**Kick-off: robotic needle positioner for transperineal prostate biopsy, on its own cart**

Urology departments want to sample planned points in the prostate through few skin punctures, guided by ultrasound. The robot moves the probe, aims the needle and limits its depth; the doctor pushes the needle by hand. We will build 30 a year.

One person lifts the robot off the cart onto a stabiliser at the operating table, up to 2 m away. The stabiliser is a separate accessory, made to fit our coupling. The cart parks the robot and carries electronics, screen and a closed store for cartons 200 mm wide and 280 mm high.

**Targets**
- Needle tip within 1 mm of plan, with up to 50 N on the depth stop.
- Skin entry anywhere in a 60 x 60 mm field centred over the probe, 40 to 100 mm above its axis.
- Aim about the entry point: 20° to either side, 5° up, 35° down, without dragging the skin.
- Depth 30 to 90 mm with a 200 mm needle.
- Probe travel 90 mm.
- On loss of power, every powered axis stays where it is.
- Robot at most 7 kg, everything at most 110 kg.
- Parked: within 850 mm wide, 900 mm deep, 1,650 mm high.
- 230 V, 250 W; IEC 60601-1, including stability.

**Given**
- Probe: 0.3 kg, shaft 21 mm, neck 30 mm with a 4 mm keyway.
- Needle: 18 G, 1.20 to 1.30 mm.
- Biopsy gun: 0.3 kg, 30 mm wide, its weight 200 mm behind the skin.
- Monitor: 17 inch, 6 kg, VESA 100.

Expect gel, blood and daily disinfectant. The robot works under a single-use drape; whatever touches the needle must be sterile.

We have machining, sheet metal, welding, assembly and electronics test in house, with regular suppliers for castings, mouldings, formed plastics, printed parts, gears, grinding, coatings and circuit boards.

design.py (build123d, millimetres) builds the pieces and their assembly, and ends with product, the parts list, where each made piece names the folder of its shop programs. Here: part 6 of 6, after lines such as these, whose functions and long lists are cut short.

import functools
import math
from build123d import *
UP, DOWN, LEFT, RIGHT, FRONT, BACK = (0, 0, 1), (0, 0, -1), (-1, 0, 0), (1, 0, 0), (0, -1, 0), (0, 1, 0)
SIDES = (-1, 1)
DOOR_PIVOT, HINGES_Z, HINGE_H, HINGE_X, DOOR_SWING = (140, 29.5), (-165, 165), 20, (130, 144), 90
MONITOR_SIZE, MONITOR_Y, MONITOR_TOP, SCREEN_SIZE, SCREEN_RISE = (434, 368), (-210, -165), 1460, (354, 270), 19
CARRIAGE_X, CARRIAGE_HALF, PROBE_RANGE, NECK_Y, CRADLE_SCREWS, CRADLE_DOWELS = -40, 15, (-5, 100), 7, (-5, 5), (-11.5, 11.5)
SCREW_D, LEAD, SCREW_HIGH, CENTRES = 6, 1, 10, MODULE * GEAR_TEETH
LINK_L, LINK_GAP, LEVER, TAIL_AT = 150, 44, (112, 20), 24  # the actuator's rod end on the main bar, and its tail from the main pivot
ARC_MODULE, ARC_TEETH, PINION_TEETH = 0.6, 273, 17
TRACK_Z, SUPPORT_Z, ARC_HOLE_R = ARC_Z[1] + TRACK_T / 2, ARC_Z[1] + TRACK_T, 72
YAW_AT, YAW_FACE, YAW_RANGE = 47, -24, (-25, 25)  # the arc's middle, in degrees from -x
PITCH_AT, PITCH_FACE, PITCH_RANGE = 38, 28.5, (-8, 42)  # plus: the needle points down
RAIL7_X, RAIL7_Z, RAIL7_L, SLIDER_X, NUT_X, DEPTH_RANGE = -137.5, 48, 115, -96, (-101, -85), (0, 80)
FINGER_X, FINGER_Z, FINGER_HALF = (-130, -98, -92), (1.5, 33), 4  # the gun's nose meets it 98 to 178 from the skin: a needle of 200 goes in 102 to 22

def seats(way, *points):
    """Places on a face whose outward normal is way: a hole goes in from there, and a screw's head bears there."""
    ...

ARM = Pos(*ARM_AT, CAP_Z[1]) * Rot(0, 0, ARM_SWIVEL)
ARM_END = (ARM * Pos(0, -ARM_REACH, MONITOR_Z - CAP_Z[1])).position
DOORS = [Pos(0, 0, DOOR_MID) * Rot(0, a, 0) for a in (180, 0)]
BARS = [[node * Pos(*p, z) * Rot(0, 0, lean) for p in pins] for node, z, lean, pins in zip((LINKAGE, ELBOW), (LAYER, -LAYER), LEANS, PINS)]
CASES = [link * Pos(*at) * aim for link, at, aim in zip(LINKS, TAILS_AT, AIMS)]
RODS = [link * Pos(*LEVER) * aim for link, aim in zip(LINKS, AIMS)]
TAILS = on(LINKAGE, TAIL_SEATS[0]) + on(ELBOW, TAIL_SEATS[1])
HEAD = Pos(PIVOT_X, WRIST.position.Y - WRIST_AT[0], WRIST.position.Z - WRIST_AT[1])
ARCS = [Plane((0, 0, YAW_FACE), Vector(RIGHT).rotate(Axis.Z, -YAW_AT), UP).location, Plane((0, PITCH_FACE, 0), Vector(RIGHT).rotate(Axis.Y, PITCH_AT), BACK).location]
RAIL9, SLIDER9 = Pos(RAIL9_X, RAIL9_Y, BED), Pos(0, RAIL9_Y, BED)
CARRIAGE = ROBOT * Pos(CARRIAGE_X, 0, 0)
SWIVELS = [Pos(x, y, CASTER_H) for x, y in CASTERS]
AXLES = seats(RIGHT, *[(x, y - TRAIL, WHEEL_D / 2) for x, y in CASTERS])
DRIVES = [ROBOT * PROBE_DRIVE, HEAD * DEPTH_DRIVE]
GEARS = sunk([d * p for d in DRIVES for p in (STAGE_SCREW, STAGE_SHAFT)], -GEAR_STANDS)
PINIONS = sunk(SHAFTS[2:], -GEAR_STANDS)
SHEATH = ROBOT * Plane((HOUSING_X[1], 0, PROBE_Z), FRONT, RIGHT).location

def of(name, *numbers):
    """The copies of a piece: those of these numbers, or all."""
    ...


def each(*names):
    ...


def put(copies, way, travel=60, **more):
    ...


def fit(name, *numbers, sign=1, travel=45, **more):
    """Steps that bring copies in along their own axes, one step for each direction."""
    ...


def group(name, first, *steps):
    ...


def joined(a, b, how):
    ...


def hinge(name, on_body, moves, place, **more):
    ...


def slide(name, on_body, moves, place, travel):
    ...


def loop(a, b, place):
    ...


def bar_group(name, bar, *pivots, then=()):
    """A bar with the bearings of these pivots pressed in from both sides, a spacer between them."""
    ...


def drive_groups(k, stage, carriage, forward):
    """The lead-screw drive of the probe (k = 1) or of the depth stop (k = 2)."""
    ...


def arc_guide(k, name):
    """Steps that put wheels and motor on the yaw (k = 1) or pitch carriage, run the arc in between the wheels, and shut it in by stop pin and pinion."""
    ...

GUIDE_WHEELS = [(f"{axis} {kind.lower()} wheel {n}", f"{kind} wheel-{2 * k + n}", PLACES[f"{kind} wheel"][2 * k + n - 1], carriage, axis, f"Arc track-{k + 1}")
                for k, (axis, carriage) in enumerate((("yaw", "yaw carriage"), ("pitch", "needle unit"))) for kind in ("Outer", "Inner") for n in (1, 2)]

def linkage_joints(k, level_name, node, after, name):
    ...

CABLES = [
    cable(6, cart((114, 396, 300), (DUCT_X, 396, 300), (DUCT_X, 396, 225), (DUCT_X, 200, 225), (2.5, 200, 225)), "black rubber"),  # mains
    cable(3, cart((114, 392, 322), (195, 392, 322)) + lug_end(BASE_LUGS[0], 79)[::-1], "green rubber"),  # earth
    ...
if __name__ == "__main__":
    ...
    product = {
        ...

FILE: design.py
        "joins": [
            *joined(of("Standoff"), "Shelf-2", "press"), *joined(of("Post plug"), of("Post") * 2, "glue"), ["Grip recess-1", "Right panel-1", "glue"], ["Inlay-1", "Top cap-1", "glue"],
            *joined(of("Panel nut"), "Front panel-1", "press"), *joined(each("Rear cap nut", "Small cap nut"), of("Cap bracket") * 2, "press"),
            *joined(of("Door magnet"), of("Door", 1, 1, 2, 2), "glue"), ["Pedal-1", "Base cover-1", "rests"], ["Drip tray-1", "Cupboard floor-1", "rests"],
            *joined(of("Hinge pin"), of("Door", 1, 1, 2, 2), "press"),
            *joined(each("Key pin", "Foot dowel"), "Foot plate-1", "press"), *joined(of("Housing dowel"), "Pedestal-1", "press"), *joined(of("Post dowel"), "Probe housing-1", "press"),
            *joined(of("Shoulder dowel"), "Shoulder block-1", "press"), *joined(each("Clamp pin", "Probe key"), "Probe cradle-1", "press"),
            *joined(of("Cradle dowel"), "Probe carriage-1", "press"), ["Clamp insert-1", "Clamp cap-1", "press"], *joined(of("Umbilical plug"), of("Umbilical socket"), "snap"),
            ["Arm bush-1", "Top plate-1", "snap"], ["Floor bush-1", "Probe housing-1", "snap"], ["Base bush-1", "Shoulder block-1", "press"],
            ["Probe shaft-1", "Clamp cap-1", "clamp"],
            *joined(of("Screw bearing outer"), ["Motor block-1", "End block-1", "Motor block-2", "End block-2"], "press"),
            *joined(of("Pivot pin"), of("Shoulder plate") * 2 + of("Elbow plate") * 4 + of("Wrist plate") * 2, "press"), *joined(of("Actuator pin"), each("Shoulder plate", "Elbow plate"), "press"),
            *joined(of("Pivot bearing outer"), [f"{bar}-{k}" for k in (1, 1, 2, 2) for bar in ("Main bar", "Main bar", "Tie bar", "Tie bar")], "press"),
            *joined(of("Rod pin"), of("Main bar"), "press"), *joined(of("Actuator clip"), of("Actuator pin"), "snap"),
            *joined(of("Bracket dowel"), "Wrist plate-1", "press"), *joined(of("Arc dowel"), of("Arc", 1, 1, 2, 2), "press"), *joined(of("Stop pin"), each("Yaw jaw", "Needle frame"), "press"),
            *joined(of("Jaw dowel"), "Yaw jaw-1", "press"), *joined(of("Holder dowel"), "Needle frame-1", "press"),
            *joined(each("Deck bush", "Deck cable clamp", "Link bush", "Jaw bush", "Frame bush"), of("Deck") * 3 + each("Elbow plate", "Yaw jaw", "Needle frame"), "snap"),
            *joined(of("Hole plug"), "Upper tray-1", "snap"), ["Head plug-1", "Head socket-1", "snap"], *joined(of("Stop dowel"), "Stop bar-1", "press"),
            *joined(each("Guide collar", "Guide funnel"), "Guide tube-1", "solder"),  # silver-brazed by induction
        ],
        "joints": [
            # Each axis is free through its range, and wrist and yaw stage stay behind the skin at any yaw. The controller keeps out of three corners: the head
            # low over probe, clamp and post; the wedge below level beside the upper link, past -21 of yaw; and the nose cover, which passes the plane of the pivot
            slide("probe", "frame", "probe carriage", CARRIAGE * SLIDER9, PROBE_RANGE),
            hinge("probe screw", "frame", "probe screw", GEARS[0]), hinge("probe rotor", "frame", "probe rotor", GEARS[1]),
            *linkage_joints(0, "lower", "frame", "elbow", "lateral"), *linkage_joints(1, "upper", "elbow", "wrist", "vertical"),
            hinge("yaw", "wrist", "yaw carriage", HEAD * ARCS[0], range=YAW_RANGE), hinge("yaw rotor", "yaw carriage", "yaw rotor", PINIONS[0]),
            hinge("pitch", "yaw carriage", "needle unit", HEAD * ARCS[1], range=PITCH_RANGE), hinge("pitch rotor", "needle unit", "pitch rotor", PINIONS[1]),
            *[hinge(name, carriage, name, place * Pos(0, 0, TRACK_Z)) for name, _, place, carriage, _, _ in GUIDE_WHEELS],
            slide("depth", "needle unit", "depth stop", DRIVES[1], DEPTH_RANGE),
            hinge("depth screw", "needle unit", "depth screw", GEARS[2]), hinge("depth rotor", "needle unit", "depth rotor", GEARS[3]),
            *[hinge(f"{side} door", "frame", f"{side} door", d * Pos(*DOOR_PIVOT), range=(0, DOOR_SWING), holds_by=[f"Door magnet-{k}", "Front panel-1"]) for side, d, k in zip(("left", "right"), DOORS, (1, 3))],
            hinge("monitor swivel", "frame", "monitor arm", ARM * Pos(0, 0, 30), range=(-90, 60), holds_by=["Monitor arm-1", "Arm post-1"]),
            hinge("monitor tilt", "monitor arm", "monitor", seats(RIGHT, ARM_END)[0], range=(-15, 3), holds_by=["Arm head-1", "Monitor arm-1"]),
            *[hinge(f"swivel {k}", "frame", f"fork {k}", p * Pos(0, 0, -14)) for k, p in enumerate(SWIVELS, 1)],
            *[hinge(f"wheel {k}", f"fork {k}", f"wheel {k}", p) for k, p in enumerate(AXLES, 1)],
        ],
        "loops": [loop("lower tie", "elbow", BARS[0][1] * Pos(LINK_L, 0)), loop("lower rod", "lower link", RODS[0]),
                  loop("upper tie", "wrist", BARS[1][1] * Pos(LINK_L, 0)), loop("upper rod", "upper link", RODS[1])],
        "couples": [
            {"follows": "probe screw", "drive": "probe", "ratio": 360 / LEAD, "between": ["Probe lead screw-1", "Probe nut-1"], "unit": True},
            {"follows": "probe rotor", "drive": "probe screw", "ratio": -1, "between": of("Spur gear", 2, 1)},
            {"follows": "depth screw", "drive": "depth", "ratio": 360 / LEAD, "between": ["Depth lead screw-1", "Depth nut-1"], "unit": True},
            {"follows": "depth rotor", "drive": "depth screw", "ratio": -1, "between": of("Spur gear", 4, 3)},
            {"follows": "yaw rotor", "drive": "yaw", "ratio": ARC_TEETH / PINION_TEETH, "between": ["Pinion-1", "Arc-1"]},
            {"follows": "pitch rotor", "drive": "pitch", "ratio": ARC_TEETH / PINION_TEETH, "between": ["Pinion-2", "Arc-2"]},
            *[{"follows": name, "drive": axis, "between": [wheel, track], "friction": True} for name, wheel, _, _, axis, track in GUIDE_WHEELS],
        ],
        "drives": [
            {"joint": "probe", "by": each("Probe motor", "Probe motor shaft"), "rated": 30, "peak": 50, "speed": 10},
            {"joint": "lateral", "by": ["Actuator-1", "Actuator rod-1"], "rated": 4.3, "peak": 6.9, "speed": 7.5},
            {"joint": "vertical", "by": ["Actuator-2", "Actuator rod-2"], "rated": 4.3, "peak": 6.9, "speed": 7.5},
            {"joint": "yaw", "by": ["Arc motor-1", "Arc motor shaft-1"], "rated": 1.6, "peak": 3.2, "speed": 11, "brake": True},
            {"joint": "pitch", "by": ["Arc motor-2", "Arc motor shaft-2"], "rated": 1.6, "peak": 3.2, "speed": 11, "brake": True},
            {"joint": "depth", "by": each("Depth motor", "Depth motor shaft"), "rated": 30, "peak": 50, "speed": 20},
        ],
        "tools": [{"on": "Guide holder-1", "at": tuple((HEAD * Pos(-200, 0, 0)).position), "payload_kg": 0.3}],  # the biopsy gun, on the needle's line
        "rolls": {"along": BACK, "wheels": [[f"wheel {k}", tyre] for k, tyre in enumerate(each("Caster tyre", "Brake caster tyre"), 1)]},
        "cables": CABLES,
        "order": [
            # cart
            {"put": of("Base plate")}, put(each("Front upright", "Rear upright"), UP), *fit("Upright screw"),
            *[put([f"{kind} {part}-{k}" for part in ("stem", "fork", "hub", "tyre")], DOWN) for kind in ("Caster", "Brake caster") for k in (1, 2)], *fit("Caster nut"),
            put(each("Transformer", "Power supply", "Counterweight") + of("Cable clip", 1) + of("Earth lug", 1, 2, 3, 4), UP),
            *fit("Transformer bolt", travel=90), *fit("Supply screw"), *fit("Weight screw"), *fit("Clip screw", 1), *fit("Earth screw", 1, 2, 3, 4),
            group("computer shelf", of("Shelf", 1), put("Computer", UP), *fit("Computer screw")), put(["@computer shelf"], UP, 620), *fit("Shelf screw", 1, 2, 3, 4, travel=15),
            group("drive shelf", of("Shelf", 2), put("Standoff", DOWN), put(each("Controller", "Safety relay", "Amplifier board"), UP), *fit("Controller screw"), *fit("Relay screw"), *fit("Amplifier screw")),
            put(["@drive shelf"], UP, 500), *fit("Shelf screw", 5, 6, 7, 8, travel=15),
            group("front panel", of("Front panel"),  # the nuts are clinched while the sheet is flat
                  *[{"put": of("Panel nut", *numbers), "path": [[0, -8, 0], [-30 * s, 0, 0], [0, 50, 0]]} for numbers, s in zip(((1, 2, 3), (4, 5, 6)), SIDES)]),
            put("Right panel", RIGHT, 80), put("Left panel", LEFT, 80), put(["@front panel"], FRONT), *fit("Front panel screw"),
            put("Base cover", UP, 730), *fit("Well screw"), *fit("Skirt screw"), put("Grip recess", RIGHT), *fit("Earth screw", 6, 7), *fit("Earth lug", 6, 7, travel=15), *fit("Earth nut", 2, 3, travel=15),
            *[step for k in (1, 2) for step in (group(f"post {k}", of("Post", k), *fit("Post plug", k, k + 2, sign=-1)), put([f"@post {k}"], UP, 120))], *fit("Post screw"),
            *[group(f"cap bracket {k}", of("Cap bracket", k), *fit("Rear cap nut", k), *fit("Small cap nut", k)) for k in (1, 2)],
            group("deck", of("Deck"), put(each("Deck spacer", "Deck bush", "Deck cable clamp"), UP), put(["@cap bracket 1"], UP), put(["@cap bracket 2"], UP), *fit("Spacer screw"), *fit("Cap bracket screw")),
            put(["@deck"], UP), group("grip", of("Pull plate"), put("Pull handle", BACK), *fit("Pull screw")), put(["@grip"], UP), *fit("Deck screw"),
            group("top plate", of("Top plate"), *fit("Arm bush"), *fit("Earth lug", 8), *fit("Top earth screw")), put(["@top plate"], UP), *fit("Top plate screw"), put("Top cap", UP, 120),
            group("rear cap", of("Rear cap"), put(each("Stop button", "Reset button"), UP), *fit("Stop nut")), put(["@rear cap"], UP, 120),
            *fit("Rear cap seal"), *fit("Small cap seal"), *fit("Rear cap screw"), *fit("Small cap screw"), put("Inlay", UP),
            put("Dock", UP), *fit("Dock screw", travel=60),
            *[step for k in (1, 2) for step in (
                group(f"door {k}", of("Door", k), put(of("Door handle", k), FRONT), *fit("Handle screw", 2 * k - 1, 2 * k), *fit("Door magnet", 2 * k - 1, 2 * k, sign=-1),
                      put(of("Hinge block", 2 * k - 1, 2 * k), BACK), *fit("Hinge pin", 2 * k - 1, 2 * k, sign=-1)), put([f"@door {k}"], FRONT, 90))],
            *fit("Hinge screw"), *fit("Knob"), *fit("Knob screw"),
            put("Cupboard wall", BACK, 400), put("Cupboard floor", BACK, 400), *fit("Cupboard screw", travel=15), put("Drip tray", BACK, 400),
            group("rear panel", of("Rear panel"), put(each("Mains inlet", "Video socket", "Cable hook") + of("Umbilical socket", 1), BACK), put(each("Fan", "Video nut") + of("Socket nut", 1), FRONT), *fit("Inlet screw"), *fit("Fan screw"),
                  *fit("Inlet nut"), *fit("Fan nut"), *fit("Hook screw"), *fit("Earth screw", 5), *fit("Earth lug", 5), *fit("Earth nut", 1)),
            put(["@rear panel"], BACK, 100), *fit("Rear panel screw"), put("Pedal", UP, 100),
            # robot base
            group("shoulder", of("Shoulder block"), *fit("Shoulder dowel"), put("Shoulder plate", BACK), *fit("Shoulder screw"), *fit("Pivot pin", 1, 2), *fit("Actuator pin", 1)),
            group("pedestal lid", of("Pedestal lid"), *fit("Jog button"), *fit("Jog nut")),
            *drive_groups(1, "Probe", "Probe carriage", RIGHT),
            group("socket plate", of("Socket plate"), *fit("Umbilical socket", 2), *fit("Socket nut", 2)),
            group("cradle", of("Probe cradle"), *fit("Probe key", sign=-1), put("Cradle strip", FRONT), *fit("Strip screw")), group("clamp cap", of("Clamp cap"), *fit("Clamp insert")),
            group("robot base", of("Foot plate"), put("Key pin", DOWN), put("Foot dowel", UP), put("Spigot", DOWN), *fit("Spigot screw"),
                  put(["@shoulder"], UP), put(each("Pedestal", "Box rib"), UP, 120), *fit("Foot screw"), *fit("Base bush", travel=90), put(["@socket plate"], BACK), *fit("Rib screw"), put("Connector box", BACK, 100), *fit("Box screw"),
                  put(["@pedestal lid"], LEFT), *fit("Pedestal lid screw"), *fit("Housing dowel"), put("Probe housing", UP), *fit("Housing screw"), *fit("Floor bush"),
                  put(each("Probe rail", "Probe slider"), UP), *fit("Probe rail screw"), put(["@probe drive"], UP), *fit("Block screw", 1, 2, 3, 4), *fit("Carriage screw"),
                  put("Housing lid", UP), *fit("Lid screw"), *fit("Board spacer"), put("Distribution board", DOWN), *fit("Board screw"), put("Board cover", DOWN, 30), *fit("Board cover screw", travel=35), *fit("End screw"),
                  *fit("Post dowel"), put("Sheath post", RIGHT), *fit("Sheath post screw"), put("Post cheek", FRONT), *fit("Cheek screw"),
                  *fit("Cradle dowel"), put(["@cradle"], UP), *fit("Cradle screw"), put(["@clamp cap"], UP),
                  *[{"put": [pin], "path": [[22 * s, 0, 0], [0, 0, 50]]} for pin, s in zip(of("Clamp pin"), SIDES)]),
            put(["@robot base"], UP), *fit("Dock thumb screw", travel=55), *fit("Umbilical plug"),
            # linkages
            bar_group("lower link", "Main bar-1", 0, 2, then=[put(["Actuator-1", "Actuator rod-1"], tuple(-CASES[0].x_axis.direction)), *fit("Rod pin", 1), put("Lower lid", RIGHT), *fit("Link lid screw", 1, 2)]),
            bar_group("lower tie", "Tie bar-1", 1, 3),
            group("elbow", of("Elbow plate"), *fit("Pivot pin", 3, 4, 5, 6), *fit("Actuator pin", 2), *fit("Link bush")),
            put(["@lower link"], LEFT), put(["@elbow"], RIGHT), put(["@lower tie"], LEFT), *fit("Pivot screw", 1, 2, 3, 4),
            put(of("Actuator clip", 1), tuple(-TAILS[0].x_axis.direction), 6), put("Lower tray", LEFT), *fit("Link tray screw", 1, 2, travel=12),
            bar_group("upper link", "Main bar-2", 4, 6, then=[put(["Actuator-2", "Actuator rod-2"], tuple(-CASES[1].x_axis.direction)), *fit("Rod pin", 2), put("Upper tray", LEFT), *fit("Link tray screw", 3, 4)]),
            bar_group("upper tie", "Tie bar-2", 5, 7),
            put(["@upper link"], RIGHT), put(["@upper tie"], RIGHT), *fit("Pivot screw", 5, 6), put(of("Actuator clip", 2), tuple(-TAILS[1].x_axis.direction), 6),
            put("Upper lid", RIGHT), *fit("Link lid screw", 3, 4),
            # head
            # the eccentric studs are turned until no wheel can be held by a finger, about 30 N of preload; track and teeth get a film of medical PFPE grease
            *[group(f"{name} arc", of("Arc", k), *fit("Arc dowel", 2 * k - 1, 2 * k), *fit("Arc track", k)) for k, name in ((1, "yaw"), (2, "pitch"))],
            group("yaw jaw", of("Yaw jaw"), *fit("Jaw bush"), *arc_guide(1, "yaw"), put("Arc bracket", UP), *fit("Yaw arc screw"), put("Yaw carriage", UP), *fit("Yaw jaw screw"), *fit("Jaw dowel", sign=-1)),
            group("wrist", of("Wrist plate"), *fit("Pivot pin", 7, 8), *fit("Head socket"), *fit("Bracket dowel"), put(["@yaw jaw"], RIGHT), *fit("Bracket screw")),
            put(["@wrist"], RIGHT), *fit("Pivot screw", 7, 8), *fit("Hole plug"), put("Wrist hood", UP, 80), *fit("Hood screw"),
            *drive_groups(2, "Depth", "Stop carriage", LEFT), group("guide holder", of("Guide holder"), *fit("Ball catch", travel=10)), group("stop bar", of("Stop bar"), *fit("Stop dowel")),
            group("needle unit", of("Needle frame"), *fit("Frame bush"), *fit("Holder dowel"), *arc_guide(2, "pitch"),
                  put(each("Depth rail", "Depth slider"), FRONT), *fit("Depth rail screw", 1, 2, 3), *fit("Depth rail screw", 4, aside={"Depth slider-1": [-20, 0, 0]}),
                  put(["@depth drive"], FRONT), *fit("Block screw", 5, 6, 7, 8), *fit("Stop carriage screw"), put(["@stop bar"], DOWN), *fit("Stop bar screw"),
                  put("Holder spacer", FRONT), *fit("Holder spacer screw"), put("Wedge cover", UP, 80), *fit("Wedge screw"), *fit("Neck screw"),
                  *fit("Nose spacer"), put("Nose cover", FRONT), *fit("Nose screw"), *fit("Nose side screw")),
            put(["@needle unit"], FRONT, 80), *fit("Pitch arc screw"), *fit("Head plug"), *fit("Cable clip", 2, 3, travel=15), *fit("Clip screw", 2, 3, travel=15),
            put("Yaw cover", DOWN), *fit("Yaw cover screw"), *fit("Yaw side screw"), put("Wrist cover", RIGHT, 90), *fit("Wrist cover screw"),
            # what the user puts in, and the monitor
            put(each("Probe handle", "Probe shaft", "Probe lens"), LEFT, 260), *fit("Clamp screw", travel=20),
            *fit("Sheath", travel=70, turn={"at": tuple(SHEATH.position), "axis": RIGHT, "angle": -90}), *fit("Sheath screw", travel=12),
            {"put": of("Stop finger"), "path": [[-5, 0, 0], [0, -40, 0]]}, *fit("Stop knob"), put(["@guide holder"], FRONT), *fit("Holder screw"),
            group("needle guide", of("Guide tube"), *fit("Guide collar"), *fit("Guide funnel")),
            put(["@needle guide"], FRONT, 30, turn={"at": tuple(HEAD.position), "axis": RIGHT, "angle": 90}),
            put(each("Arm post", "Monitor arm", "Arm head"), UP), *fit("Arm screw"), put(each("Monitor", "Screen", "Camera window", "Key strip", "VESA insert"), FRONT), *fit("VESA screw"),
        ],
        "show": [
            {"move": {"probe": 95}, "seconds": 1.2},
            {"move": {"lateral": 24, "vertical": -25, "probe": 55}, "seconds": 1.4},
            {"move": {"yaw": -18, "pitch": 8, "depth": 60}, "seconds": 1.1},
            {"move": {"lateral": 31, "vertical": -19, "yaw": 18, "pitch": 10, "depth": 20}, "seconds": 1.3},
            {"move": {"probe": 0, "lateral": 0, "vertical": 0, "yaw": 0, "pitch": 0, "depth": 0}, "seconds": 1.4},
        ],
        "spec": {"size": [None, None, MONITOR_TOP], "grams": 107800, "volts": 230, "watts": 250, "mates": [["Monitor-1", "VESA 100"]],
                 "loads": [{"on": "Stop finger-1", "newtons": 50, "way": RIGHT, "at": tuple((HEAD * Pos(FINGER_X[1], 0, FINGER_Z[0] + 3)).position)}]},
    }
